We supply construction toys to a large retail chain, which reopens our prices every year.
It wants a building-block robot on wheels: a push toy that a child builds, poses and takes apart again.

1. We expect to sell 20,000 sets a year, at a middle price. The chain will ask for less each year, so the tooling we pay for once must also serve later figures.
2. A child of six must be able to build it, and take it apart again and again, by hand and without tools. We ship it as loose pieces.
3. Standing in its display pose, it must fit a shelf window 330 mm long, 230 mm wide and 140 mm high.
4. The built robot may weigh up to 450 g.
5. A child's hand rests on its back with 15 N while pushing it over a hard floor. It must not sag or fold, also when it is slewed sideways.
6. Nose, arms and tail can be posed. They must hold their pose under their own weight.
7. The wheels must turn rather than skid, and must stay on in play.
8. A fall from a table, 0.7 m, may take it apart but must not break a piece.
9. It is used indoors and must pass EN 71, parts 1 and 3. Colours must not chip or rub off.
10. There is no battery and no power of any kind.
11. It need not fit any other block system.

## Design

**What a hand asks of the legs**

Two needs pull against each other. The robot has to come apart in a child's fingers, and it has to stand up under a child's hand. I work out the second first, because it sizes the joints.

I plan on about 150 pieces of 2.5 g, so the robot weighs about 3.7 N, or 1 N a wheel. The wheelbase is 80 mm and the hand rests 60 mm behind the front axle. Each rear wheel then carries 15 × 60/80 / 2 + 1 = 6.6 N. The wheels sit outside the legs, 17.6 mm from the nearest joint that can fold sideways, so that joint sees 6.6 × 17.6 = 116 N mm. If the toy is slewed sideways with a floor friction of 0.3, the floor pushes at 38.5 mm below the joint and adds 6.6 × 0.3 × 38.5 = 76 N mm. A rear leg joint must therefore hold 192 N mm.

Posing asks far less. The tail assembly has 20 pieces, 50 g, with its centre about 38 mm from its pivot when its bars lie straight back. That is 19 N mm.

**Blocks rather than a body**

Moulded body shells would need the fewest pieces, but their moulds would build this one figure and nothing else. Stud-and-tube bricks are reusable, but cannot be posed. I choose hinged blocks on a cubic grid, where structure and joints are the same pieces. Each link has a fork at one end and a tongue at the other, turned a quarter, so that a chain bends in both directions.

The shelf window sets the pitch. At 20 mm the robot comes out about 291 mm long. At 24 mm it would be 349 mm, too long for the window. At 16 mm the thinnest springs, 0.9 mm, would shrink to 0.7 mm. So the pitch is 20 mm, with blocks of 19.8 mm. A fork splits that in thirds: cheek, gap, cheek, 6.6 mm each.

**A hinge that holds and still lets go**

A ball joint is the obvious posable joint. A 12 mm ball that holds 192 N mm by friction of 0.3 needs 192/(0.3 × 6) = 107 N of steady squeeze, and plastic creeps away from that. Notches do better. At the tongue's rim, 9.3 mm from the pivot, the same torque is only 21 N, and it bears on flanks.

So the 6.4 mm tongue has notches every 45 degrees, and ribs on the fork's cheeks click into them. The cheeks are the springs. A conical boss on each cheek drops into the tongue's eye. It lifts the cheek 0.35 mm on the way in, but only 0.14 mm on the way out, where the cheek is stiffer. The two ribs across each cheek make a pure couple, so they put no side load on the boss. I estimate 270 N mm at a click with the stiffer cup cheeks and 150 N mm with plain ones, both still to be tested. The rear knees therefore get cup cheeks.

**A joint that must not turn**

Where blocks branch off sideways, an octagonal plug goes into an octagonal cup, at any of eight turns. A plain press fit will not do. The cup's ribs grip the plug's collar by 16.00 − 15.96 = 0.04 mm, and a tolerance of 0.02 mm each way on both pieces can eat all of it. So two spring bars in the cup's wall also drop barbs into a waist on the plug. Each bar is 0.9 mm thick, spans 8.4 mm and lifts 0.12 mm. Its strain is 12 × 0.9 × 0.12/8.4² = 1.8 %, high for ABS, and a seated plug keeps it at 0.6 %. Fatigue and creep have to be tested, and the barb lowered if the bar tires.

The flat bars in face, nose, tail and spurs come in lengths of two to five rings. Whole bars would take four moulds, and another for each new length. Three segments, a head, a middle and a tail, make any length. They join by a tenon, which wedge keys on two springy arms grip from the sides.

**Wheels and eyes on one pin**

A steel axle through both legs would tie them together and stop them being posed. Instead each wheel has its own stub. A small pin plugs into the leg, a hub snaps over the pin's flat tongue, and the wheel turns on the hub behind a flange. The same pin carries the eyes, so it earns its mould twice.

The wheel is 37 mm across and the journal 15.2 mm. With ABS on ABS at a friction of 0.3, the wheel turns as long as the floor gives more than 0.3 × 7.6/18.5 = 0.12. That holds on ordinary floors. The legs clear the floor by 18.5 − 9.9 = 8.6 mm.

**Eleven shapes in one plastic**

The finished figure has 154 pieces in eleven shapes, so 20,000 sets are about 3.1 million pieces a year. That is injection moulding without question. The plug fork alone runs to 720,000, the eye to 40,000. All are ABS: it is tough in a fall, springy, though some snaps still strain it too far, and coloured right through, so there is no paint to chip.

I lay the tongue's pockets, the cheeks' coring and the plug's flutes in one line of draw. Seven shapes then need only two plates. The cup link, the plug fork, the bar head and the bar middle need slides for their cups or grooves. Gates leave a stub, so none sits on a face that seats. A plug fork, for instance, rests with a shoulder on the cup's rim, and its plug ends 0.5 mm short of the floor.

Nothing is bought in. There are no screws, metal parts, wires or motors.

**Building it**

A cheek has to spring when a tongue goes in, so each hinge is closed before its neighbours hem in both cheeks. The chassis comes first: two inner chains with a cross pair, then the deck posts and outer chains. The nose follows. Deck and face are built aside and pressed down on six plugs as one. Then come the eyes, the legs with pins, hubs and wheels, and last the tail's bars and crest, the flaps and the arms. Any piece can be replaced by undoing its neighbours.

**Against the brief**

1. Volume and reuse: met. Eleven shapes on one grid build other figures too. The price is not costed; that needs mould quotes and cycle times before release. The gripping sizes must hold ±0.02 mm, which asks for better moulds than ordinary toy work.
2. By hand: to be tested. I estimate 22 N to close a hinge and 40 N to part it, which is firm for a six-year-old. Wear over many builds is also open, as is the push that seats the deck's six plugs at once. If a child can't manage the hinges, the bosses must lift the cheeks less.
3. Size: met in the display pose, at about 291 × 205 × 122 mm against 330 × 230 × 140. Other poses are larger: arms laid flat make it 220 mm wide, and a tail swung right up stands above 140 mm.
4. Mass: met by estimate, 154 × 2.5 = 385 g of the 450 allowed.
5. Hand on the back: 192 N mm asked, 270 estimated; to be tested. The reserve is limited: with the hand above the rear axle, 8.5 × (17.6 + 0.3 × 38.5) = 248 N mm is asked, so the knees need a deeper click if tests show that they hold less. A straight lean of (270/17.6 − 1) × 2/0.75 = 38 N, or 29 N above the rear axle, folds the rear legs, which are then clicked straight again. A joint that a child can part cannot also carry a child who leans on it, and the child could fall with it. The box and the building instructions must therefore warn against leaning or sitting on the robot; its legs will still fold under a child who does. Whether the chain takes that risk has still to be asked.
6. Poses: 19 N mm at the tail against an estimated 270, about 15 at the nose against two hinges of 150, and less at the arms; to be tested.
7. Wheels: pushed straight, they turn above a floor friction of 0.12. I estimate 13 N to pull a hub off, against about 2 N of side push in a slew. To be tested.
8. Fall: not met by the long spurs; the rest is to be tested. The joints should let go first. The long spurs are the weak spot, at an estimated 7 N at the tip, and so are the snap tabs in hubs and eyes, which strain about 3 % on the way on. The fall brings 0.385 × 9.81 × 0.7 = 2.6 J, and 7 N over a spur's whole 70 mm takes up only 0.5 J. Before release, the bars' wedge keys must therefore be made shallower and blunter, so that a tenon slips out flatwise before a ring breaks; as steep as they are, they lock however lightly the arms press. Their shape has to be worked out and tested, and bars may then come off more easily in play. The model still has the steep keys. The tabs need lower pips or longer springs, and the hub's hold then worked out anew.
9. EN 71: to be tested. Many pieces are small, so the box must also carry the small-parts warning. Colour in the plastic: met.
10. No power: met.
11. Own interfaces only: met.

design.py (build123d, millimetres) builds the pieces and their assembly, and ends with product, the parts list, where each made piece names the folder of its shop programs. Its other words: bodies: what moves as one, the first standing still; joins: how the copies of a body hold; joints: a tree, each at 0 in the pose drawn; rolls: how it runs on the floor; order: each copy with the way it comes from, and how far; show: about six seconds of the product at work; along: threaded on before the wire is fixed; carries: the load of its use; yearly: how many are made in a year; spec: the ratings, loads, sizes and flows of such a product; drives: what moves each axis.

FILE: design.py
"""Building-block robot: a push toy snapped together from ABS blocks on a cubic grid, and posed by hand."""

import contextlib
import functools
import math
from collections import namedtuple

from build123d import *


# The grid, and what all blocks share. The sizes that grip or catch are to hold +-0.02, as in other block sets.
PITCH = 20.0
SIZE = 19.8
WALL = 1.2
RIB = 1.1
EDGE = 0.3                      # blends and lead-ins
DRAFT = 0.6
ROUND_DRAFT = 1.0               # on wheels, hubs and eyes
GATE_FLAT = 0.3                 # gives the gate's stub room at a tongue's tip and on the hub's flange
GATE_ROOM = 0.5                 # for the gate's stub under a fork's plug and at a tenon's end

# Fork. The cheeks are springs: a conical boss on each seats in the tongue's eye, and ribs click into the notches of the tongue's rim.
# The two ribs across a cheek make a pure couple, so that a click puts no side load on the boss.
GAP = 6.6
POCKET_TIP = -7.4
FACET = 9.5
EJECTOR_D = 2.0
EJECTOR_MARK = 0.15
EJECTOR_PAD = (6.8, 7.8)        # along the cheek, and how high it stands in the corner pocket
CHEEK_PRELOAD = 0.07            # how far a seated tongue still spreads each cheek
BOSS_FLANK = 25
BOSS_LIFT = 0.35                # how far the tongue lifts the boss on its way in
BOSS_ROOT_LIFT = 0.14           # less on the way out, at the boss's root side, where the cheek is three times as stiff
BOSS_CROWN = -1.0               # where the boss's top begins to fall toward the root
CLICK_LIFT = 0.18               # at the rim
CLICK_RISE = 0.8                # degrees; the ribs rise outward to bear on the rim, and the cheeks spring off the mould's core
CLICK_FLANK = 35                # of ribs and notches alike, so that they bear face on face
TIP_RIB = 2.0

# Tongue
TONGUE = 6.4
EYE_D = 7.0
RING_D = 9.2
RECESS_D = 17.4
RECESS_END = 6.1
RECESS_DEPTH = 2.3
ROOT_POCKET = (1.7, 3.4)
CLICK_STEP = 45
NOTCH = 1.3
NOTCH_DEPTH = 0.3

# Cup. A spring bar spans each of its two windows, fast at both ends, and draws the plug down onto its seat by a barb.
CUP_AF = 16.1
CUP_DEPTH = 5.4
WINDOW = 8.4
LINTEL = 1.0
SLIT = 1.05
SPRING_BAR = (0.9, 2.0)
GRIP_AF = 15.96                 # over four ribs without draft, which clutch the plug's collar
GRIP_WIDTH = 2.0
BARB_AF = 15.66
BARB_LENGTH = 2.4
BARB_LAND = 0.3
BARB_PRELOAD = 0.04             # how far a seated plug still bends each bar
BARB_LEAD = 25

# Plug. The waist's rear flank is a ramp, so that a child can pull it out again.
COLLAR_AF = 16.0
COLLAR_LENGTH = 1.4
PLUG_AF = 15.9                  # the end, which passes the barbs
PLUG_LEAD = 0.5
PLUG_SLOT = (1.5, 11.0)
WAIST_AF = 15.2
WAIST_FLANK = 25
FLUTE = 2.2
FLUTE_DEPTH = 1.1
FLUTE_AT = 3.6

# Bar segments. The mortise's arms are springs, and press a self-locking wedge key into a groove in each side of the tenon.
SHOULDER = 5.6
TENON = 8.8
TENON_LENGTH = 8.4
TENON_POCKETS = (3.0, 1.4)      # the lengths of the first and the last
TENON_POCKET_WIDTH = 4.4
TENON_HOLE_D = 1.3
ARM_POCKET = 2.7
KEY_WIDTH = 2.4
KEY_DEPTH = 1.1
KEY_FLANK = 15
KEY_PRELOAD = (0.15, 0.06)      # how far a seated tenon spreads each arm, at the mouth and at the key's inner end
TENON_PLAY = 0.05               # at the tenon's sides and end, so that only keys and shoulders bear
GATE_GROOVE = 3.0               # across the mortise's floor, facing the tenon's gate
ARM_BARB = 0.3
ARM_BARB_LENGTH = 1.7
ARM_BARB_FLANK = 35
TENON_LEAD = 15
ARM_SLIT_END = -1.0             # a slit beside the ring lets each arm spring
ARM_WEB = 2.8
RIB_RELIEF = 0.2                # the ends of arms and tenon lie low, under the ribs of a fork on the next ring

# Pin, and the eye and hub that go on it
PIN_WIDTH = 11.6
PIN_THICK = 4.4
PIN_HEIGHT = 12.2
PIN_EYE_D = 3.6
PIN_RING_D = 5.6
PIN_RECESS_D = 9.4
PIN_RECESS_DEPTH = 1.4
SLEEVE_BORE = 12.4
SLEEVE_WALL = 1.25
SLOT = 4.42
PIP_D = 3.75                    # tight in the pin's eye
PIP = 0.3
PIP_FLANK = 30
TAB_WIDTH = 5.4                 # each pip sits on a spring tab that hangs from the top of the slot's wall
TAB_LENGTH = 10.6
SLIT_DRAFT = 3.0                # beside the tabs, where the mould's steel shuts on steel
EYEBALL_D = 18.0
EYEBALL_TOP_D = 16.2
EYEBALL_HEIGHT = 12.4
EYEBALL_STEP = 1.4
EYEBALL_RIB = 1.3
HUB_FLANGE_D = 16.4
HUB_D = 15.2
HUB_FLANGE = 1.5

# Wheel
WHEEL_D = 37.0
WHEEL_WIDTH = 13.0
TREAD_BLOCKS = 12
TREAD_DEPTH = 0.9
TREAD_GROOVE = 4.0
WHEEL_WINDOW = (11.5, 15.5, 11.0)       # from a chord out to an arc, and how long
WHEEL_PLAY = 0.3                # on the journal's diameter, and along it
FLANGE_ROOM = 0.4               # round the hub's flange, so that the wheel runs on the journal alone
THRUST_COLLAR = 1.0             # the nave stands proud of the wheel's back, and holds the rim off the leg
WHEEL_WALL = 1.5

# The pose; each angle is a click of its hinge
ARM_LIFT = 45
PETAL_RISE = 45
TAIL_RISE = 45
TAIL_SPREAD = 45
SPUR_SPREAD = 45

# Worked out from the sizes above
HALF = SIZE / 2
ROOT = PITCH / 2                # from a pivot to the square end of its block
SEAT = PITCH - HALF             # from a pivot to the rim of the next block's cup
CHEEK = HALF - GAP / 2
CUP_FLOOR = HALF - CUP_DEPTH
BAR_UNDER = HALF - LINTEL - SLIT - SPRING_BAR[1]
TONGUE_TIP = HALF - GATE_FLAT
PLUG_END = SEAT + CUP_DEPTH
FORK_PLUG_END = PLUG_END - GATE_ROOM
PIP_Z = PIN_HEIGHT - PIN_WIDTH / 2
PIN_EYE_X = SEAT - PIP_Z
MOUTH = SHOULDER - PITCH
MORTISE_END = MOUTH + TENON_LENGTH + TENON_PLAY
TENON_END = SHOULDER + TENON_LENGTH
GROOVE_FLOOR = TENON / 2 - KEY_DEPTH
NAVE_D = HUB_FLANGE_D + 2 * WHEEL_WALL
WHEEL_AT = WHEEL_PLAY / 2 + THRUST_COLLAR + WHEEL_WIDTH / 2     # from the leg's face to the middle of the tread
HUB_LENGTH = WHEEL_PLAY + THRUST_COLLAR + WHEEL_WIDTH
ON_BASE = (Align.CENTER, Align.CENTER, Align.MIN)


# ---- Features that the blocks share. A block lies along X, and its mould opens along Y.

def run(height, angle):
    """The length of a ramp."""
    return height / math.tan(math.radians(angle))


def rise(length, angle):
    """The height of a ramp."""
    return length * math.tan(math.radians(angle))


def across(y, way=1):
    return Plane((0, y, 0), x_dir=(1, 0, 0), z_dir=(0, way, 0))


def downward(z):
    return Plane((0, 0, z), x_dir=(1, 0, 0), z_dir=(0, 0, -1))


def octagon(across_flats):
    with BuildSketch() as outline:
        RegularPolygon(across_flats / 2, 8, major_radius=False, rotation=22.5)
    return outline.sketch


def strip(x0, x1, width):
    with BuildSketch() as outline:
        with Locations(((x0 + x1) / 2, 0)):
            Rectangle(x1 - x0, width)
    return outline.sketch


def vee(width, level, low, high, flank):
    """A blunt V from low to high, which has that width at that level."""
    near, far = (width / 2 + run(height - level, flank) for height in (low, high))
    with BuildSketch() as outline:
        Polygon((-near, low), (near, low), (far, high), (-far, high), align=None)
    return outline.sketch


def bar_outline(radius, start=None, end=None):
    """Square at x = start and at x = end, or round about the origin where there is none."""
    with BuildSketch() as outline:
        Circle(radius)
        add(strip(start or 0, end or 0, 2 * radius))
        add(strip(start or -PITCH, end or PITCH, 2 * PITCH), mode=Mode.INTERSECT)
    return outline.sketch


def drafted(outline, depth):
    """An outline on the parting plane, drawn out to both sides."""
    with BuildPart() as solid:
        extrude(across(0) * outline, amount=depth, taper=DRAFT)
        mirror(about=Plane.XZ)
    return solid.part


def sunk(outline, face, depth):
    """The room of pockets in both faces y = +-face; shallow ones go without draft."""
    with BuildPart() as room:
        extrude(across(face, -1) * outline, amount=depth, taper=DRAFT if depth > 3 else 0)
        mirror(about=Plane.XZ)
    return room.part


def notches(inner, outer, angles, face):
    """Radial notches about Y in both faces y = +-face."""
    section = vee(NOTCH, face, face - NOTCH_DEPTH, face + NOTCH_DEPTH, CLICK_FLANK)
    with BuildPart() as room:
        for angle in angles:
            start = Plane((inner - EDGE, 0, 0), x_dir=(0, 0, -1), z_dir=(1, 0, 0))
            extrude(Rot(0, angle, 0) * (start * section), amount=outer - inner + 2 * EDGE)
        mirror(about=Plane.XZ)
    return room.part


@functools.cache
def click_notches():
    """A notch for the fork's ribs at every click, through ring, rim and the walls between."""
    return notches(EYE_D / 2, HALF, range(0, 360, CLICK_STEP), TONGUE / 2)


@functools.cache
def tongue(root):
    """About Y, square at x = root, with the gate's flat at its tip; each face has an eye, a ring, a recess and four root pockets."""
    with BuildSketch() as outline:
        add(bar_outline(HALF, end=root))
        add(strip(-PITCH, -TONGUE_TIP, SIZE), mode=Mode.SUBTRACT)
    with BuildSketch() as corners:
        add(strip(RECESS_END - EDGE, RECESS_END + RIB + ROOT_POCKET[0], 4 * ROOT_POCKET[1] + 3 * WALL))
        add(strip(0, PITCH, 2 * ROOT_POCKET[1] + 3 * WALL), mode=Mode.SUBTRACT)
        Circle(RECESS_D / 2 + RIB, mode=Mode.SUBTRACT)
    with BuildSketch() as pockets:
        add(bar_outline(RECESS_D / 2, end=RECESS_END))
        Circle(RECESS_D / 2, mode=Mode.INTERSECT)
        Circle(RING_D / 2, mode=Mode.SUBTRACT)
        Circle(EYE_D / 2)
        with Locations((RECESS_END + RIB + ROOT_POCKET[0] / 2, 0)):
            with GridLocations(0, ROOT_POCKET[1] + WALL, 1, 4):
                Rectangle(*ROOT_POCKET)
        add(corners.sketch)
    with BuildPart() as part:
        add(drafted(outline.sketch, TONGUE / 2))
        add(sunk(pockets.sketch, TONGUE / 2, RECESS_DEPTH), mode=Mode.SUBTRACT)
        add(click_notches(), mode=Mode.SUBTRACT)
    return part.part


@functools.cache
def fork_blank():
    """About Z, with its root toward +X and blended edges round its cheeks, before the gap is cut."""
    with BuildPart() as part:
        extrude(bar_outline(HALF, end=PITCH), amount=PITCH, both=True)
        add(drafted(strip(-PITCH, ROOT, SIZE), ROOT), mode=Mode.INTERSECT)
        fillet([edge for edge in part.edges() if abs(edge.center().Z) > HALF - EDGE and abs(edge.center().Y) > EDGE and edge.center().X < HALF - EDGE], EDGE)
    return part.part


@functools.cache
def boss():
    """The pivot on the upper cheek: a cone whose top falls away toward the root."""
    face = TONGUE / 2
    seat, top = face - CHEEK_PRELOAD, face - BOSS_LIFT
    root_side = EYE_D / 2 - run(BOSS_ROOT_LIFT - CHEEK_PRELOAD, BOSS_FLANK)
    fall = (BOSS_LIFT - BOSS_ROOT_LIFT) / (root_side - BOSS_CROWN)
    with BuildPart() as cone:
        with BuildSketch(Plane.XZ):
            Polygon((0, top), (EYE_D / 2 - run(seat - top, BOSS_FLANK), top), (EYE_D / 2 + run(WALL, BOSS_FLANK), seat + WALL), (0, seat + WALL), align=None)
        revolve(axis=Axis.Z)
        split(bisect_by=Plane((BOSS_CROWN, 0, top), z_dir=(-fall, 0, 1)))
    return cone.part


@functools.cache
def click_ribs():
    """On the upper cheek: a rib from the boss out to each side, and a short one with a lead-in at the tip."""
    face, rim = TONGUE / 2, (HALF + RECESS_D / 2) / 2
    section = vee(NOTCH, face - CHEEK_PRELOAD, face - CLICK_LIFT, face + WALL, CLICK_FLANK)
    with BuildPart() as tip:
        extrude(Plane.YZ.offset(-ROOT) * section, amount=TIP_RIB)
        split(bisect_by=Plane((-HALF, 0, face), z_dir=(rise(1, BOSS_FLANK), 0, 1)))
        split(bisect_by=Plane((TIP_RIB - ROOT, 0, face + EDGE), z_dir=(-rise(1, CLICK_FLANK), 0, 1)))
    with BuildPart() as ribs:
        extrude(Plane((0, rim, 0), x_dir=(1, 0, 0), z_dir=(0, -1, rise(1, CLICK_RISE))) * section, amount=PITCH, both=True)
        split(bisect_by=across(0))
        mirror(about=Plane.XZ)
        add(tip.part)
    return ribs.part


@functools.cache
def fork_gap():
    """The room between the cheeks, with a lead-in round their ends, less their bosses and ribs."""
    spread = rise(ROOT, DRAFT)
    with BuildPart() as lead_in:
        with BuildSketch(Plane.YZ):
            Polygon((HALF - 2 * EDGE, GAP / 2 - EDGE), (ROOT, GAP / 2 - EDGE), (ROOT, GAP / 2 + EDGE + ROOT - HALF), align=None)
        revolve(axis=Axis.Z, revolution_arc=180)
    with BuildPart() as room:
        add(sunk(strip(-PITCH, SEAT + spread, GAP + 2 * spread), ROOT, ROOT))
        add(lead_in.part)
        add(boss(), mode=Mode.SUBTRACT)
        add(click_ribs(), mode=Mode.SUBTRACT)
        split(bisect_by=Plane.XY)
        mirror(about=Plane.XY)
    return room.part


def cheek_pockets(start, depth):
    """Coring in both sides of both cheeks, from x = start to the root wall."""
    with BuildSketch() as pockets:
        with GridLocations(0, GAP + CHEEK, 1, 2):
            add(strip(start, ROOT - WALL, CHEEK - 2 * WALL))
    return sunk(pockets.sketch, ROOT, depth)


@functools.cache
def cup():
    """The octagonal socket of the upper cheek, with a grip rib on each slanting flat and a lead-in at its mouth."""
    with BuildPart() as room:
        extrude(downward(ROOT) * octagon(CUP_AF), amount=ROOT - CUP_FLOOR, taper=DRAFT)
        with BuildSketch():
            with PolarLocations(GRIP_AF / 2, 4, 45):
                Rectangle(WALL, GRIP_WIDTH, align=(Align.MIN, Align.CENTER))
        extrude(amount=ROOT, mode=Mode.SUBTRACT)
        extrude(downward(ROOT) * octagon(CUP_AF + 2 * EDGE), amount=2 * EDGE, taper=45)
    return room.part


@functools.cache
def cup_barbs():
    """The barbs on the two spring bars of the upper cup, which catch a plug's waist."""
    crest, back = BARB_AF / 2, CUP_AF / 2
    with BuildPart() as barbs:
        with BuildSketch(Plane.YZ):
            Polygon((crest, BAR_UNDER), (back, BAR_UNDER), (back, BAR_UNDER + BARB_LAND + run(back - crest, BARB_LEAD)), (crest, BAR_UNDER + BARB_LAND), align=None)
            mirror(about=Plane.YZ)
        extrude(amount=BARB_LENGTH / 2, both=True)
    return barbs.part


@functools.cache
def cup_coring():
    """Both cups, their windows round the spring bars, the corner pockets, and the facets of the round end with their ejector seats."""
    diagonal = (CUP_AF / 2 + WALL) * math.sqrt(2)
    middle = (GAP + CHEEK) / 2
    with BuildPart() as corner:
        with BuildSketch():
            Polygon((0, diagonal), (diagonal, 0), (diagonal, diagonal), align=None)
        extrude(amount=ROOT)
        add(cheek_pockets(WINDOW / 2 + LINTEL, ROOT - WALL), mode=Mode.INTERSECT)
        with BuildSketch(across(0)):
            with Locations((EJECTOR_PAD[0], -middle)):
                Circle(EJECTOR_D / 2)
        extrude(amount=EJECTOR_PAD[1], mode=Mode.SUBTRACT)
    with BuildPart() as facet:
        with BuildSketch(across(0)):
            with Locations((-FACET / math.sqrt(2), -middle)):
                Circle(EJECTOR_D / 2)
        extrude(amount=ROOT)
        split(bisect_by=Plane.YZ.rotated((0, 0, 135)).offset(FACET - EJECTOR_MARK))
        with BuildSketch():
            with PolarLocations(FACET, 1, 135):
                Rectangle(1, HALF, align=(Align.MIN, Align.CENTER))
        extrude(amount=HALF - LINTEL)
    with BuildPart() as room:
        with Locations((0, 0, CUP_FLOOR)):
            Box(WINDOW, PITCH, CUP_DEPTH - LINTEL, align=(Align.CENTER, Align.MIN, Align.MIN))
        extrude(Plane.XY.offset(BAR_UNDER) * octagon(CUP_AF + 2 * SPRING_BAR[0]), amount=SPRING_BAR[1], mode=Mode.SUBTRACT)
        add(cup())
        add(cup_barbs(), mode=Mode.SUBTRACT)
        add(corner.part)
        add(facet.part)
        split(bisect_by=across(0))
        mirror(about=Plane.XZ)
        mirror(about=Plane.XY)
    return room.part


@functools.cache
def plug(back, end=PLUG_END):
    """The octagonal plug at a block's root, from x = back to x = end: a collar, a cored waist for the cup's barbs, a lead-in, and two flutes across its end."""
    barb, held = PITCH - BAR_UNDER, BARB_AF / 2 + BARB_PRELOAD
    steps = [(back - 1, COLLAR_AF), (SEAT + COLLAR_LENGTH, COLLAR_AF), (SEAT + COLLAR_LENGTH + (COLLAR_AF - WAIST_AF) / 2, WAIST_AF),
             (barb - run(held - WAIST_AF / 2, WAIST_FLANK), WAIST_AF), (barb + run(PLUG_AF / 2 - held, WAIST_FLANK), PLUG_AF),
             (end - PLUG_LEAD, PLUG_AF), (end, PLUG_AF - 2 * rise(PLUG_LEAD, BARB_LEAD))]
    with BuildSketch() as profile:
        add(strip(back, end, PITCH))
        with GridLocations(0, 2 * FLUTE_AT, 1, 2):
            add(strip(end - FLUTE_DEPTH, PITCH, FLUTE), mode=Mode.SUBTRACT)
    with BuildPart() as part:
        loft([Plane.YZ.offset(x) * octagon(across_flats) for x, across_flats in steps], ruled=True)
        add(drafted(profile.sketch, ROOT), mode=Mode.INTERSECT)
        add(sunk(strip(SEAT + WALL, SEAT + WALL + PLUG_SLOT[0], PLUG_SLOT[1]), ROOT, ROOT - WALL / 2), mode=Mode.SUBTRACT)
    return part.part


# ---- Pieces

def make_plain_link():
    """A fork with smooth cheeks, cored right through so that they spring, and a tongue turned a quarter to it."""
    with BuildPart() as link:
        add(fork_blank())
        add(tongue(ROOT + 1).mirror(Plane.YZ.offset(ROOT)))
        add(fork_gap(), mode=Mode.SUBTRACT)
        add(cheek_pockets(POCKET_TIP, ROOT), mode=Mode.SUBTRACT)
    return link.part


def make_cup_link():
    """The same link with a cup in each cheek."""
    with BuildPart() as link:
        add(fork_blank())
        add(tongue(ROOT + 1).mirror(Plane.YZ.offset(ROOT)))
        add(fork_gap(), mode=Mode.SUBTRACT)
        add(cup_coring(), mode=Mode.SUBTRACT)
    return link.part


def make_plug_fork():
    """Two cup cheeks that a plug joins at their root. It seats with a low shoulder on the next cup's rim, so that its gate stays clear of the floor."""
    with BuildPart() as fork:
        add(fork_blank())
        add(plug(ROOT - 1, FORK_PLUG_END))
        with BuildSketch(Plane.YZ.offset(SEAT)):  # the shoulder, without draft
            Circle(HALF - EDGE)
        extrude(amount=-1)
        add(fork_gap(), mode=Mode.SUBTRACT)
        add(cup_coring(), mode=Mode.SUBTRACT)
    return fork.part


def make_plug_tongue():
    """A tongue that stands on a plug."""
    with BuildPart() as part:
        add(tongue(SEAT))
        add(plug(ROOT))
    return part.part


def make_pin():
    """A small ringed tongue on a plug; it carries an eye or a wheel's hub."""
    with BuildSketch() as pockets:
        Circle(PIN_RECESS_D / 2)
        Circle(PIN_RING_D / 2, mode=Mode.SUBTRACT)
        Circle(PIN_EYE_D / 2)
    with BuildPart() as head:
        add(drafted(bar_outline(PIN_WIDTH / 2, end=PIP_Z + 1), PIN_THICK / 2))
        add(sunk(pockets.sketch, PIN_THICK / 2, PIN_RECESS_DEPTH), mode=Mode.SUBTRACT)
        add(notches(PIN_RECESS_D / 2, PIN_WIDTH / 2, range(90, 271, CLICK_STEP), PIN_THICK / 2), mode=Mode.SUBTRACT)
    with BuildPart() as pin:
        add(plug(SEAT))
        with Locations((PIN_EYE_X, 0, 0)):
            add(head.part)
    return pin.part


def wedges(side_view, start, end, preload=(0, 0)):
    """Two wedges along X, one above and one below the tenon, cut to a side view and set inward by the preload at each end."""
    with BuildPart() as pair:
        section = vee(KEY_WIDTH, TENON / 2 - preload[0], GROOVE_FLOOR - KEY_DEPTH, HALF, 90 - KEY_FLANK)
        extrude(Plane.YZ.offset(start) * section, amount=PITCH, dir=(end - start, 0, preload[0] - preload[1]), both=True)
        with BuildSketch(Plane.XZ):
            Polygon(*side_view, align=None)
        extrude(amount=TONGUE, both=True, mode=Mode.INTERSECT)
        mirror(about=Plane.XY)
    return pair.part


@functools.cache
def tenon_grooves():
    """Along both sides of the tenon: a pit at the shoulder for the arm's barb, and a lead-in at the end."""
    pit, catch = GROOVE_FLOOR - ARM_BARB - TENON_PLAY, SHOULDER + ARM_BARB_LENGTH
    lead = TENON_END - run(GROOVE_FLOOR - pit, TENON_LEAD)
    side_view = [(SHOULDER - WALL, pit), (catch - run(TENON_PLAY, ARM_BARB_FLANK), pit), (catch + run(ARM_BARB, ARM_BARB_FLANK), GROOVE_FLOOR), (lead, GROOVE_FLOOR),
                 (TENON_END, pit), (TENON_END, HALF), (SHOULDER - WALL, HALF)]
    return wedges(side_view, SHOULDER, TENON_END)


@functools.cache
def mortise_keys():
    """Along both arms: clear of the groove's floor, and ending at the mouth in a barb with a lead-in."""
    start, end, back = MOUTH + TENON_PLAY, MORTISE_END - SLIT - TENON_PLAY, TENON / 2 + EDGE
    barb, crest, catch = GROOVE_FLOOR - ARM_BARB, GROOVE_FLOOR + TENON_PLAY, MOUTH + ARM_BARB_LENGTH + TENON_PLAY
    side_view = [(start, crest), (start + run(crest - barb, ARM_BARB_FLANK), barb), (catch, barb), (catch + run(crest - barb, ARM_BARB_FLANK), crest),
                 (end, crest), (end, back), (start, back)]
    return wedges(side_view, start, end, KEY_PRELOAD)


def bar_segment(mortise, tenon):
    """One ring of a flat bar: toward -X a mortise or a round end, toward +X a tenon or a round end."""
    with BuildSketch() as outline:
        add(bar_outline(HALF, MOUTH if mortise else None, SHOULDER if tenon else None))
        if mortise:
            add(strip(MOUTH, MORTISE_END, TENON + 2 * TENON_PLAY), mode=Mode.SUBTRACT)
            with Locations(((MORTISE_END - SLIT + ARM_SLIT_END) / 2, 0)):
                with GridLocations(0, RECESS_D - 2 * ARM_WEB - SLIT, 1, 2):
                    SlotOverall(ARM_SLIT_END - MORTISE_END + SLIT, SLIT, mode=Mode.SUBTRACT)
            add(strip(MORTISE_END - SLIT, MORTISE_END, RECESS_D - 2 * ARM_WEB - SLIT), mode=Mode.SUBTRACT)
            add(strip(MOUTH, MOUTH + TENON_LENGTH + GATE_ROOM, GATE_GROOVE), mode=Mode.SUBTRACT)
        if not tenon:
            add(strip(TONGUE_TIP, PITCH, SIZE), mode=Mode.SUBTRACT)
    with BuildSketch() as pockets:
        add(bar_outline(RECESS_D / 2, MORTISE_END + WALL if mortise else None, SHOULDER - WALL if tenon else None))
        Circle(RING_D / 2, mode=Mode.SUBTRACT)
        add(strip(-RING_D if mortise else -1, RING_D if tenon else 1, RING_D / 2), mode=Mode.SUBTRACT)
        Circle(EYE_D / 2)
        if mortise:
            with GridLocations(0, RECESS_D - ARM_POCKET, 1, 2):
                add(strip(MOUTH + WALL, MORTISE_END - SLIT - RIB, ARM_POCKET))
        if tenon:
            first, last = SHOULDER + TENON_POCKETS[0], TENON_END - RIB - TENON_POCKETS[1]
            add(strip(SHOULDER, first, TENON_POCKET_WIDTH))
            add(strip(last, TENON_END - RIB, TENON_POCKET_WIDTH))
            with Locations(((first + last) / 2, 0)):
                with GridLocations(0, TENON_POCKET_WIDTH - TENON_HOLE_D, 1, 2):
                    Circle(TENON_HOLE_D / 2)
    with BuildSketch() as reliefs:
        with Locations(*[(x, 0) for x, there in ((-PITCH, mortise), (PITCH, tenon)) if there]):
            Rectangle(SIZE + 2 * EDGE, SIZE + 2 * EDGE)
    with BuildPart() as segment:
        if tenon:
            with BuildSketch(mode=Mode.PRIVATE) as plan:
                add(strip(SHOULDER - WALL, TENON_END, TENON))
                chamfer(plan.vertices().group_by(Axis.X)[-1], EDGE)
            add(drafted(plan.sketch, TONGUE / 2))
            add(tenon_grooves(), mode=Mode.SUBTRACT)
        add(drafted(outline.sketch, TONGUE / 2))
        add(sunk(pockets.sketch, TONGUE / 2, RECESS_DEPTH), mode=Mode.SUBTRACT)
        add(click_notches(), mode=Mode.SUBTRACT)
        add(sunk(reliefs.sketch, TONGUE / 2, RIB_RELIEF), mode=Mode.SUBTRACT)
        if mortise:
            add(mortise_keys())
    return segment.part


def make_bar_head():
    return bar_segment(mortise=False, tenon=True)


def make_bar_middle():
    return bar_segment(mortise=True, tenon=True)


def make_bar_tail():
    return bar_segment(mortise=True, tenon=False)


def tab_slits():
    """The slits that free a spring tab in each wall of the slot, from the foot up to the tab's root."""
    with BuildPart() as slits:
        with BuildSketch():
            with GridLocations(TAB_WIDTH + WALL, SLOT + SLEEVE_WALL, 2, 2):
                Rectangle(WALL + 2 * rise(TAB_LENGTH, SLIT_DRAFT), 2 * SLEEVE_WALL)
        extrude(amount=TAB_LENGTH, taper=SLIT_DRAFT)
    return slits.part


def sleeve_room(height):
    """A close slot for the pin's tongue between two hollows, drawn from both ends to a pip on each wall of the slot."""
    with BuildPart() as room:
        for end, reach in ((Plane.XY, PIP_Z), (downward(height), height - PIP_Z)):
            spread = 2 * rise(reach, DRAFT)
            with BuildSketch(end):
                Circle((SLEEVE_BORE + spread) / 2)
                with GridLocations(0, SLOT + SLEEVE_WALL, 1, 2):
                    Rectangle(PITCH, SLEEVE_WALL - spread, mode=Mode.SUBTRACT)
            extrude(amount=reach, taper=DRAFT)
        for side in (1, -1):
            with Locations(Plane((0, side * (SLOT / 2 + PIP / 3), PIP_Z), z_dir=(0, -side, 0))):
                Cone(PIP_D / 2 + run(PIP / 3, PIP_FLANK), PIP_D / 2 - run(PIP, PIP_FLANK), PIP * 4 / 3, align=ON_BASE, mode=Mode.SUBTRACT)
        add(tab_slits())
    return room.part


def make_eye():
    """A ribbed sleeve that snaps over a pin."""
    shoulder = EYEBALL_HEIGHT - EYEBALL_STEP
    with BuildPart() as eye:
        with BuildSketch():
            Circle(EYEBALL_D / 2)
        extrude(amount=shoulder, taper=ROUND_DRAFT)
        with BuildSketch():
            with PolarLocations(EYEBALL_D / 2, 4, 45):
                Circle(EYEBALL_RIB / 2)
        extrude(amount=shoulder, taper=ROUND_DRAFT)
        with BuildSketch(Plane.XY.offset(shoulder)):
            Circle(EYEBALL_TOP_D / 2)
        extrude(amount=EYEBALL_STEP, taper=ROUND_DRAFT)
        add(sleeve_room(EYEBALL_HEIGHT), mode=Mode.SUBTRACT)
    return eye.part


def make_hub():
    """A stub axle that snaps over a pin; its flange keeps the wheel on."""
    neck = HUB_LENGTH - HUB_FLANGE
    with BuildPart() as hub:
        with BuildSketch(downward(neck)):
            Circle(HUB_D / 2)
        extrude(amount=neck, taper=ROUND_DRAFT)
        with BuildSketch(Plane.XY.offset(neck)):
            Circle(HUB_FLANGE_D / 2)
            add(strip(HUB_FLANGE_D / 2 - GATE_FLAT, HUB_FLANGE_D, HUB_FLANGE_D), mode=Mode.SUBTRACT)
        extrude(amount=HUB_FLANGE, taper=ROUND_DRAFT)
        add(sleeve_room(HUB_LENGTH), mode=Mode.SUBTRACT)
    return hub.part


def make_wheel():
    """Two rows of staggered tread blocks and four windows, cored from the back round a proud nave. The middle of the tread is z = 0."""
    half = WHEEL_WIDTH / 2
    with BuildSketch() as tread:
        Circle(WHEEL_D / 2)
        with PolarLocations(WHEEL_D / 2, TREAD_BLOCKS, 90 / TREAD_BLOCKS):
            Rectangle(2 * TREAD_DEPTH, TREAD_GROOVE, mode=Mode.SUBTRACT)
    with BuildPart() as wheel:
        for row in (Plane.XY, downward(0)):
            extrude(row * tread.sketch, amount=half, taper=ROUND_DRAFT)
        with BuildSketch(Plane.XY.offset(-half)):  # four pockets between spokes
            Circle(WHEEL_D / 2 - TREAD_DEPTH - WHEEL_WALL)
            Circle(NAVE_D / 2, mode=Mode.SUBTRACT)
            with PolarLocations(WHEEL_D / 4, 4):
                Rectangle(WHEEL_D / 2, WALL, mode=Mode.SUBTRACT)
        extrude(amount=WHEEL_WIDTH - WHEEL_WALL, taper=ROUND_DRAFT, mode=Mode.SUBTRACT)
        with BuildSketch(downward(-half)):
            Circle(NAVE_D / 2 - EDGE)
        extrude(amount=THRUST_COLLAR, taper=ROUND_DRAFT)
        with BuildSketch(downward(half)):
            with PolarLocations(0, 4, 45):
                add(strip(WHEEL_WINDOW[0], WHEEL_D / 2, WHEEL_WINDOW[2]))
            Circle(WHEEL_WINDOW[1], mode=Mode.INTERSECT)
        extrude(amount=WHEEL_WALL, taper=ROUND_DRAFT, mode=Mode.SUBTRACT)
        with BuildSketch(downward(half)):
            Circle(HUB_FLANGE_D / 2 + FLANGE_ROOM)
        extrude(amount=HUB_FLANGE, taper=ROUND_DRAFT, mode=Mode.SUBTRACT)
        with BuildSketch(downward(half - HUB_FLANGE)):
            Circle((HUB_D + WHEEL_PLAY) / 2)
        extrude(amount=WHEEL_WIDTH + THRUST_COLLAR - HUB_FLANGE, taper=ROUND_DRAFT, mode=Mode.SUBTRACT)
    return wheel.part


# ---- The build, in the order in which it goes together.
# A cell is (across, back, up) in pitches from the middle of the front axle; the nose points to -Y.

REAR_AXLE = 4
WAY_IN = 300

X, Y, Z = Vector(1, 0, 0), Vector(0, 1, 0), Vector(0, 0, 1)
SIDES = (("right", -1, -X), ("left", 1, X))

# What a kind of block has in its own cell, and what it has in the next cell along its length
SEATS = {
    "plain link": ({"fork"}, "tongue"),
    "cup link": ({"fork", "cup"}, "tongue"),
    "plug fork": ({"fork", "cup"}, "plug"),
    "plug tongue": ({"tongue"}, "plug"),
    "pin": ({"pin"}, "plug"),
    "bar head": ({"tongue"}, "tenon"),
    "bar middle": ({"tongue", "mortise"}, "tenon"),
    "bar tail": ({"tongue", "mortise"}, None),
}
TAKEN_BY = {"tongue": "fork", "plug": "cup", "tenon": "mortise"}

Block = namedtuple("Block", "copy body place toward seats")
blocks, snaps, joints, steps = {}, [], [], [[]]


def centre(cell):
    return Vector(*cell) * PITCH + Z * WHEEL_D / 2


def turned(cell, axis, angle):
    return Pos(centre(cell)) * Location((0, 0, 0), axis, angle) * Pos(-centre(cell))


def both(**angles):
    return {f"{side} {joint.replace('_', ' ')}": angle for joint, angle in angles.items() for side, _, _ in SIDES}


def record(key, piece, body, place, toward, seats, way):
    number = 1 + sum(block.copy.rpartition("-")[0] == piece for block in blocks.values())
    blocks[key] = Block(f"{piece}-{number}", body, place, toward, seats)
    steps[-1].append({"put": [blocks[key].copy], **({"from": way, "travel": WAY_IN} if way and steps[-1] else {})})


def put(key, colour, kind, cell, toward, axis, pose=Location(), hinge=None, body=None, way=None, **more):
    """Snaps on a block. Its fork, or else its ring, lies in the cell and about the axis; its other end lies toward the next cell.
    With hinge = (axis, from, to) it can be posed, until it meets a neighbour, and carries what is put on it."""
    here, there = SEATS[kind]
    place = pose * Location(Plane(centre(cell), x_dir=toward, z_dir=axis if "fork" in here else toward.cross(axis)))
    toward = place.x_axis.direction
    seats = [(seat, place.position) for seat in sorted(here)] + ([(there, place.position + toward * PITCH)] if there else [])
    mates = [(host, seat, at) for host in blocks.values() for other, spot in host.seats for seat, at in seats
             if (at - spot).length < 0.1 and (TAKEN_BY.get(seat) == other or TAKEN_BY.get(other) == seat)]
    if mates:
        host, seat, at = min(mates, key=lambda mate: not any(step.get("put") == [mate[0].copy] for step in steps[-1]))
        trailing = (at - place.position).length < 0.1 and (there or seat == "mortise")
        way = way or (host.toward if seat == "cup" else toward if trailing else -toward)
        body = key if hinge else body or host.body
    record(key, f"{colour} {kind}", body or "frame", place, toward, seats, way)
    snaps.extend([blocks[key].copy, mate.copy, "snap"] for mate, _, _ in mates)
    if hinge:
        joints.append({"name": key, "type": "hinge", "on": host.body, "moves": key, "at": at, "axis": hinge[0], "range": hinge[1:], "holds_by": [blocks[key].copy, host.copy], **more})


def put_bar(key, rings, cell, toward, axis, pose=Location(), hinge=None, open_end=False, tail_first=False, **more):
    kinds = ["bar head", *["bar middle"] * (rings - 2), "bar middle" if open_end else "bar tail"]
    order = -1 if tail_first else 1
    for n, kind in enumerate(kinds[::order]):
        put(f"{key} ring {n + 1}" if n else key, "Yellow", kind, Vector(*cell) + toward * n, toward * order, axis, pose, None if n else hinge, **more)


def on_pin(pin, height=0.0):
    return blocks[pin].place * Location(Plane((SEAT - height, 0, 0), x_dir=Z, z_dir=-X))


def put_sleeve(key, piece, pin):
    host = blocks[pin]
    record(key, piece, host.body, on_pin(pin), -host.toward, [], -host.toward)
    snaps.append([blocks[key].copy, host.copy, "snap"])


def put_wheel(leg):
    pin = f"{leg} axle pin"
    host, place = blocks[pin], on_pin(pin, WHEEL_AT)
    with aside(f"{leg} wheel", -host.toward):
        put_sleeve(f"{leg} hub", "Hub", pin)
        record(f"{leg} wheel", "Wheel", f"{leg} wheel", place, -host.toward, [], host.toward)
    joints.append({"name": f"{leg} wheel", "type": "hinge", "on": host.body, "moves": f"{leg} wheel", "at": place.position, "axis": X})


@contextlib.contextmanager
def aside(name, way):
    """What is put inside is built apart, and then goes on as one from that way."""
    steps.append([])
    yield
    group = steps.pop()
    steps[-1] += [{"group": name, "steps": group}, {"put": [f"@{name}"], "from": way, "travel": WAY_IN}]


# Chassis: two yellow inner chains with a cross pair
put("right inner 2", "Yellow", "cup link", (-1, 1, 2), Y, X)
put("cross tongue", "Yellow", "plug tongue", (0, 1, 2), -X, Z)
put("cross fork", "Yellow", "plug fork", (0, 1, 2), X, Z)
put("left inner 2", "Yellow", "cup link", (1, 1, 2), Y, X)
for side, s, out in SIDES:
    put(f"{side} inner 1", "Yellow", "cup link", (s, 0, 2), Y, Z)
    put(f"{side} nose fork", "Black", "plain link", (s, -1, 2), Y, X)
    put(f"{side} inner 3", "Yellow", "cup link", (s, 2, 2), Y, Z)

# Deck posts, and the two green outer chains
for side, s, out in SIDES:
    put(f"{side} deck post", "Yellow", "plug fork", (s, 3, 2), Z, X)
    put(f"{side} waist", "Green", "plug fork", (2 * s, 3, 2), -out, Y)
    put(f"{side} shoulder tongue", "Red", "plug tongue", (2 * s, 3, 2), out, Y)
    put(f"{side} hip", "Yellow", "plug fork", (2 * s, REAR_AXLE, 2), -Y, X)
    put(f"{side} flank", "Yellow", "plug fork", (2 * s, 2, 2), Y, Z)
    put(f"{side} flank pin", "Black", "pin", (2 * s, 2, 3), -Z, X)
    put(f"{side} outer 3", "Green", "cup link", (2 * s, 1, 2), Y, X)
    put(f"{side} outer 2", "Green", "cup link", (2 * s, 0, 2), Y, Z)
    put(f"{side} fender link", "Green", "cup link", (2 * s, -1, 2), Y, X, hinge=(Z * s, 0, 90), after={f"{side} fender": 90})

# Nose
put("nose", "Yellow", "plain link", (-1, -2, 2), Y, Z, hinge=(-X, -90, 90), lifted=True)
put("left nose link", "Yellow", "plain link", (1, -2, 2), Y, Z, body="nose")
for side, s, out in SIDES:
    put_bar(f"{side} nose bar", 2, (s, -2, 2), -Y, Z, tail_first=True)
with aside("nose bridge", -Y):
    put("nose bridge", "Yellow", "cup link", (0, -3, 2), -Y, X, body="nose")
    for side, s, out in SIDES:
        put(f"{side} nose corner", "Yellow", "plug fork", (s, -3, 2), -out, Z)
        put(f"{side} nose pin", "Black", "pin", (s, -3, 3), -Z, X)
    put("nose tab", "Red", "plug tongue", (0, -3, 2), Y, X, hinge=(X, -90, 90))
put("snout", "Yellow", "cup link", (0, -4, 2), -Y, Z, hinge=(Z, -90, 90))
put("horn", "Red", "plug tongue", (0, -4, 3), -Z, X)
put("nose tip", "Yellow", "plain link", (0, -5, 2), -Y, X, hinge=(-X, -90, 90))

# Deck and face are built aside, and go down on six plugs as one.
# Each hinge is snapped in before the blocks that would keep both its cheeks from springing.
with aside("deck", Z):
    put("saddle", "Black", "cup link", (0, 4, 3), -Y, X)
    put("spine", "Black", "plain link", (0, 3, 3), -Y, Z)
    put("deck stud", "Black", "plug fork", (0, 2, 3), Z, X, hinge=(X, 0, 98))
    put("tail", "Red", "cup link", (0, 5, 3), -Y, Z, hinge=(X, -15, 83), after={"crest": 90, **both(flap=90, arm=-45, flap_root=90)})
    for side, s, out in SIDES:
        put(f"{side} flap fork", "Black", "plug fork", (s, 4, 3), -out, Y)
        put(f"{side} deck fork", "Black", "plug fork", (s, 3, 3), Y, Z)
        put(f"{side} deck pin", "Black", "pin", (s, 5, 3), -Y, X)
        with aside(f"{side} brow", -Y):
            put(f"{side} deck link", "Black", "plain link", (s, 2, 3), Y, X)
            put(f"{side} eye link", "Black", "cup link", (s, 1, 3), Y, Z)
    with aside("face", -Y):
        put_bar("face bar", 5, (-2, 0, 3), X, Y)
        put("face stud", "Black", "plug fork", (0, 0, 3), Z, Y)
        for side, s, out in SIDES:
            put(f"{side} inner cheek", "Black", "plug fork", (s, 0, 3), -Z, Y)
            put(f"{side} outer cheek", "Black", "plug fork", (2 * s, 0, 3), -Z, Y)
            put(f"{side} eye tongue", "Red", "plug tongue", (s, 1, 3), -Y, Z)
for side, s, out in SIDES:
    put(f"{side} eye pin", "Black", "pin", (s, 1, 4), -Z, X)
    put_sleeve(f"{side} eye", "Eye", f"{side} eye pin")

# Fenders, skids, legs, wheels and spurs
for side, s, out in SIDES:
    with aside(f"{side} fender block", out):
        put(f"{side} fender tongue", "Red", "plug tongue", (3 * s, -1, 2), -out, Z)
        put(f"{side} fender", "Black", "plain link", (3 * s, -1, 2), Y, Z, hinge=(Z * -s, 0, 180))
    put(f"{side} skid tongue", "Red", "plug tongue", (2 * s, 2, 1), Z, X)
    put(f"{side} skid", "Black", "plain link", (2 * s, 2, 1), Y, X, hinge=(-X, 0, 180))
    put(f"{side} front thigh", "Black", "plug fork", (2 * s, 0, 1), Z, Y)
    put(f"{side} rear thigh", "Black", "cup link", (2 * s, REAR_AXLE, 1), Z, Y, hinge=(X, 0, 28))
    for leg, row, swing in (("front", 0, 90), ("rear", REAR_AXLE, 7)):
        put(f"{side} {leg} shin", "Black", "cup link", (2 * s, row, 0), Z, X, hinge=(Y * s, -29, swing), lifted=True)
        put(f"{side} {leg} axle pin", "Black", "pin", (3 * s, row, 0), -out, Z if row else Y)
        put_wheel(f"{side} {leg}")
    put(f"{side} spur fork", "Black", "plug fork", (2 * s, 5, 1), -Y, Z)
    put_bar(f"{side} spur", 4, (2 * s, 5, 1), out, Z, turned((2 * s, 5, 1), Z * s, SPUR_SPREAD), (Z * s, -45, 135), tail_first=True)

# Tail and crest
put("tail link", "Black", "cup link", (0, 6, 3), -Y, X, hinge=(Z, -21, 21))
put_bar("tail bar", 3, (0, 6, 3), Y, X, turned((0, 6, 3), X, TAIL_RISE), (X, -135, 45))
put("crest post", "Red", "plug fork", (0, 5, 4), -Z, X)
put("crest", "Red", "cup link", (0, 4, 4), Y, Z, hinge=(-X, 0, 150), way=Z, after={"tail bar": -45})
put("crest pin", "Black", "pin", (0, 4, 5), -Z, X)
for side, s, out in SIDES:
    put(f"{side} tail fork", "Black", "plug fork", (s, 6, 3), -out, Z)
    put_bar(f"{side} tail bar", 3, (s, 6, 3), out, Z, turned((s, 6, 3), Z * s, TAIL_SPREAD), (Z * s, -95, 45), open_end=True, after={f"{side} arm": -45})
    put(f"{side} petal tongue", "Red", "plug tongue", (s, 5, 4), -out, Y)
    put(f"{side} petal", "Red", "cup link", (s, 5, 4), out, Y, turned((s, 5, 4), Y * -s, PETAL_RISE), (Y * -s, -113, 45))

# Flaps
for side, s, out in SIDES:
    put(f"{side} flap root", "Black", "plain link", (s, 4, 4), -Z, X, hinge=(Y * s, 0, 90), after={f"{side} flap": 90, f"{side} arm": -45})
    put(f"{side} flap", "Black", "plain link", (s, 3, 4), Y, Z, hinge=(-X, 0, 90), way=Z)
    put(f"{side} flap tip", "Red", "plug tongue", (s, 3, 4), -Y, Z, hinge=(Z * s, -90, 90), way=out)

# Shoulders and arms; the left claw is plugged in a quarter turn from the right one
for side, s, out in SIDES:
    with aside(f"{side} shoulder block", out):
        put(f"{side} arm fork", "Black", "plug fork", (3 * s, 4, 2), -out, Y)
        put(f"{side} shoulder fork", "Black", "plug fork", (3 * s, 3, 2), Y, X)
    put(f"{side} shoulder cup", "Black", "plug fork", (4 * s, 3, 2), -out, Y)
    put(f"{side} shoulder", "Black", "plain link", (3 * s, 3, 3), -Z, Y, hinge=(X, 0, 168))
    put(f"{side} arm fin", "Red", "plug tongue", (3 * s, 5, 2), -Y, Z)
    lift = turned((3 * s, 4, 2), Y * -s, ARM_LIFT)
    elbow = lift.z_axis.direction * s
    put(f"{side} arm", "Black", "plain link", (4 * s, 4, 2), -out, Z, lift, (Y * -s, -98, 45))
    put(f"{side} forearm", "Black", "cup link", (5 * s, 4, 2), -out, Y, lift, (elbow, -17, 50))
    put(f"{side} claw", "Black", "plug fork", (5 * s, 3, 2), Y, X if s > 0 else Z, lift)
    put(f"{side} claw fin", "Red", "plug tongue", (5 * s, 5, 2), -Y, Z, lift)


def copies(piece, shape):
    return [block.place * shape for block in blocks.values() if block.copy.rpartition("-")[0] == piece]


if __name__ == "__main__":
    plain_link, cup_link, plug_fork, plug_tongue = make_plain_link(), make_cup_link(), make_plug_fork(), make_plug_tongue()
    assembly = Compound(children=[
        *copies("Black plain link", plain_link),  # Black plain link
        *copies("Yellow plain link", plain_link),  # Yellow plain link
        *copies("Black cup link", cup_link),  # Black cup link
        *copies("Yellow cup link", cup_link),  # Yellow cup link
        *copies("Green cup link", cup_link),  # Green cup link
        *copies("Red cup link", cup_link),  # Red cup link
        *copies("Black plug fork", plug_fork),  # Black plug fork
        *copies("Yellow plug fork", plug_fork),  # Yellow plug fork
        *copies("Green plug fork", plug_fork),  # Green plug fork
        *copies("Red plug fork", plug_fork),  # Red plug fork
        *copies("Red plug tongue", plug_tongue),  # Red plug tongue
        *copies("Yellow plug tongue", plug_tongue),  # Yellow plug tongue
        *copies("Black pin", make_pin()),  # Black pin
        *copies("Yellow bar head", make_bar_head()),  # Yellow bar head
        *copies("Yellow bar middle", make_bar_middle()),  # Yellow bar middle
        *copies("Yellow bar tail", make_bar_tail()),  # Yellow bar tail
        *copies("Eye", make_eye()),  # Eye
        *copies("Hub", make_hub()),  # Hub
        *copies("Wheel", make_wheel()),  # Wheel
    ])

COLOURS = {"Black": "#1c1c1e plastic", "Yellow": "#f6cc14 plastic", "Green": "#0a8f58 plastic", "Red": "#d8222a plastic", "White": "#f2f2ee plastic"}
ONE_COLOUR = {"Eye": "White", "Hub": "White", "Wheel": "Black"}


def moulded(piece):
    colour, kind = (ONE_COLOUR[piece], piece.lower()) if piece in ONE_COLOUR else piece.split(" ", 1)
    return {"folder": kind.replace(" ", "_"), "material": "ABS", "finish": COLOURS[colour]}


product = {
    "name": "Building-block robot",
    "yearly": 20000,
    "pieces": {piece: moulded(piece) for piece in sorted({block.copy.rpartition("-")[0] for block in blocks.values()})},
    "bodies": {body: [block.copy for block in blocks.values() if block.body == body] for body in ["frame"] + [joint["moves"] for joint in joints]},
    "joins": snaps,
    # Each hinge clicks at every CLICK_STEP (270 N mm with cup cheeks, 150 with plain ones), and only rubs in between.
    "joints": joints,
    "drives": [],       # it is pushed and posed by hand
    "rolls": {"along": [0, -1, 0], "wheels": [[key, block.copy] for key, block in blocks.items() if key.endswith("wheel")]},
    "carries": [{"on": [blocks["spine"].copy], "newtons": 15}],       # a child's hand on the deck, pushing it along
    "order": steps[0],
    "show": [
        {"move": {"roll": 120}, "seconds": 1.2},
        {"move": {**both(arm=-45, shoulder=90, flap=90, fender=90), "nose": 45, "nose tip": -45, "tail bar": -45}, "seconds": 1.2},
        {"move": {**both(flap_root=45, flap_tip=45, fender_link=45, forearm=45, petal=-45, tail_bar=-45, spur=45), "snout": 45, "crest": 90}, "seconds": 1.2},
        {"move": {**both(flap_root=0, flap_tip=0, fender_link=0, forearm=0, petal=0, tail_bar=0, spur=0), "snout": -45, "crest": 0}, "seconds": 1.2},
        {"move": {**both(arm=0, shoulder=0, flap=0, fender=0), "nose": 0, "snout": 0, "nose tip": 0, "tail bar": 0, "roll": 0}, "seconds": 1.4},
    ],
    "spec": {"grams": 385, "size": [205, 290, 122]},
}
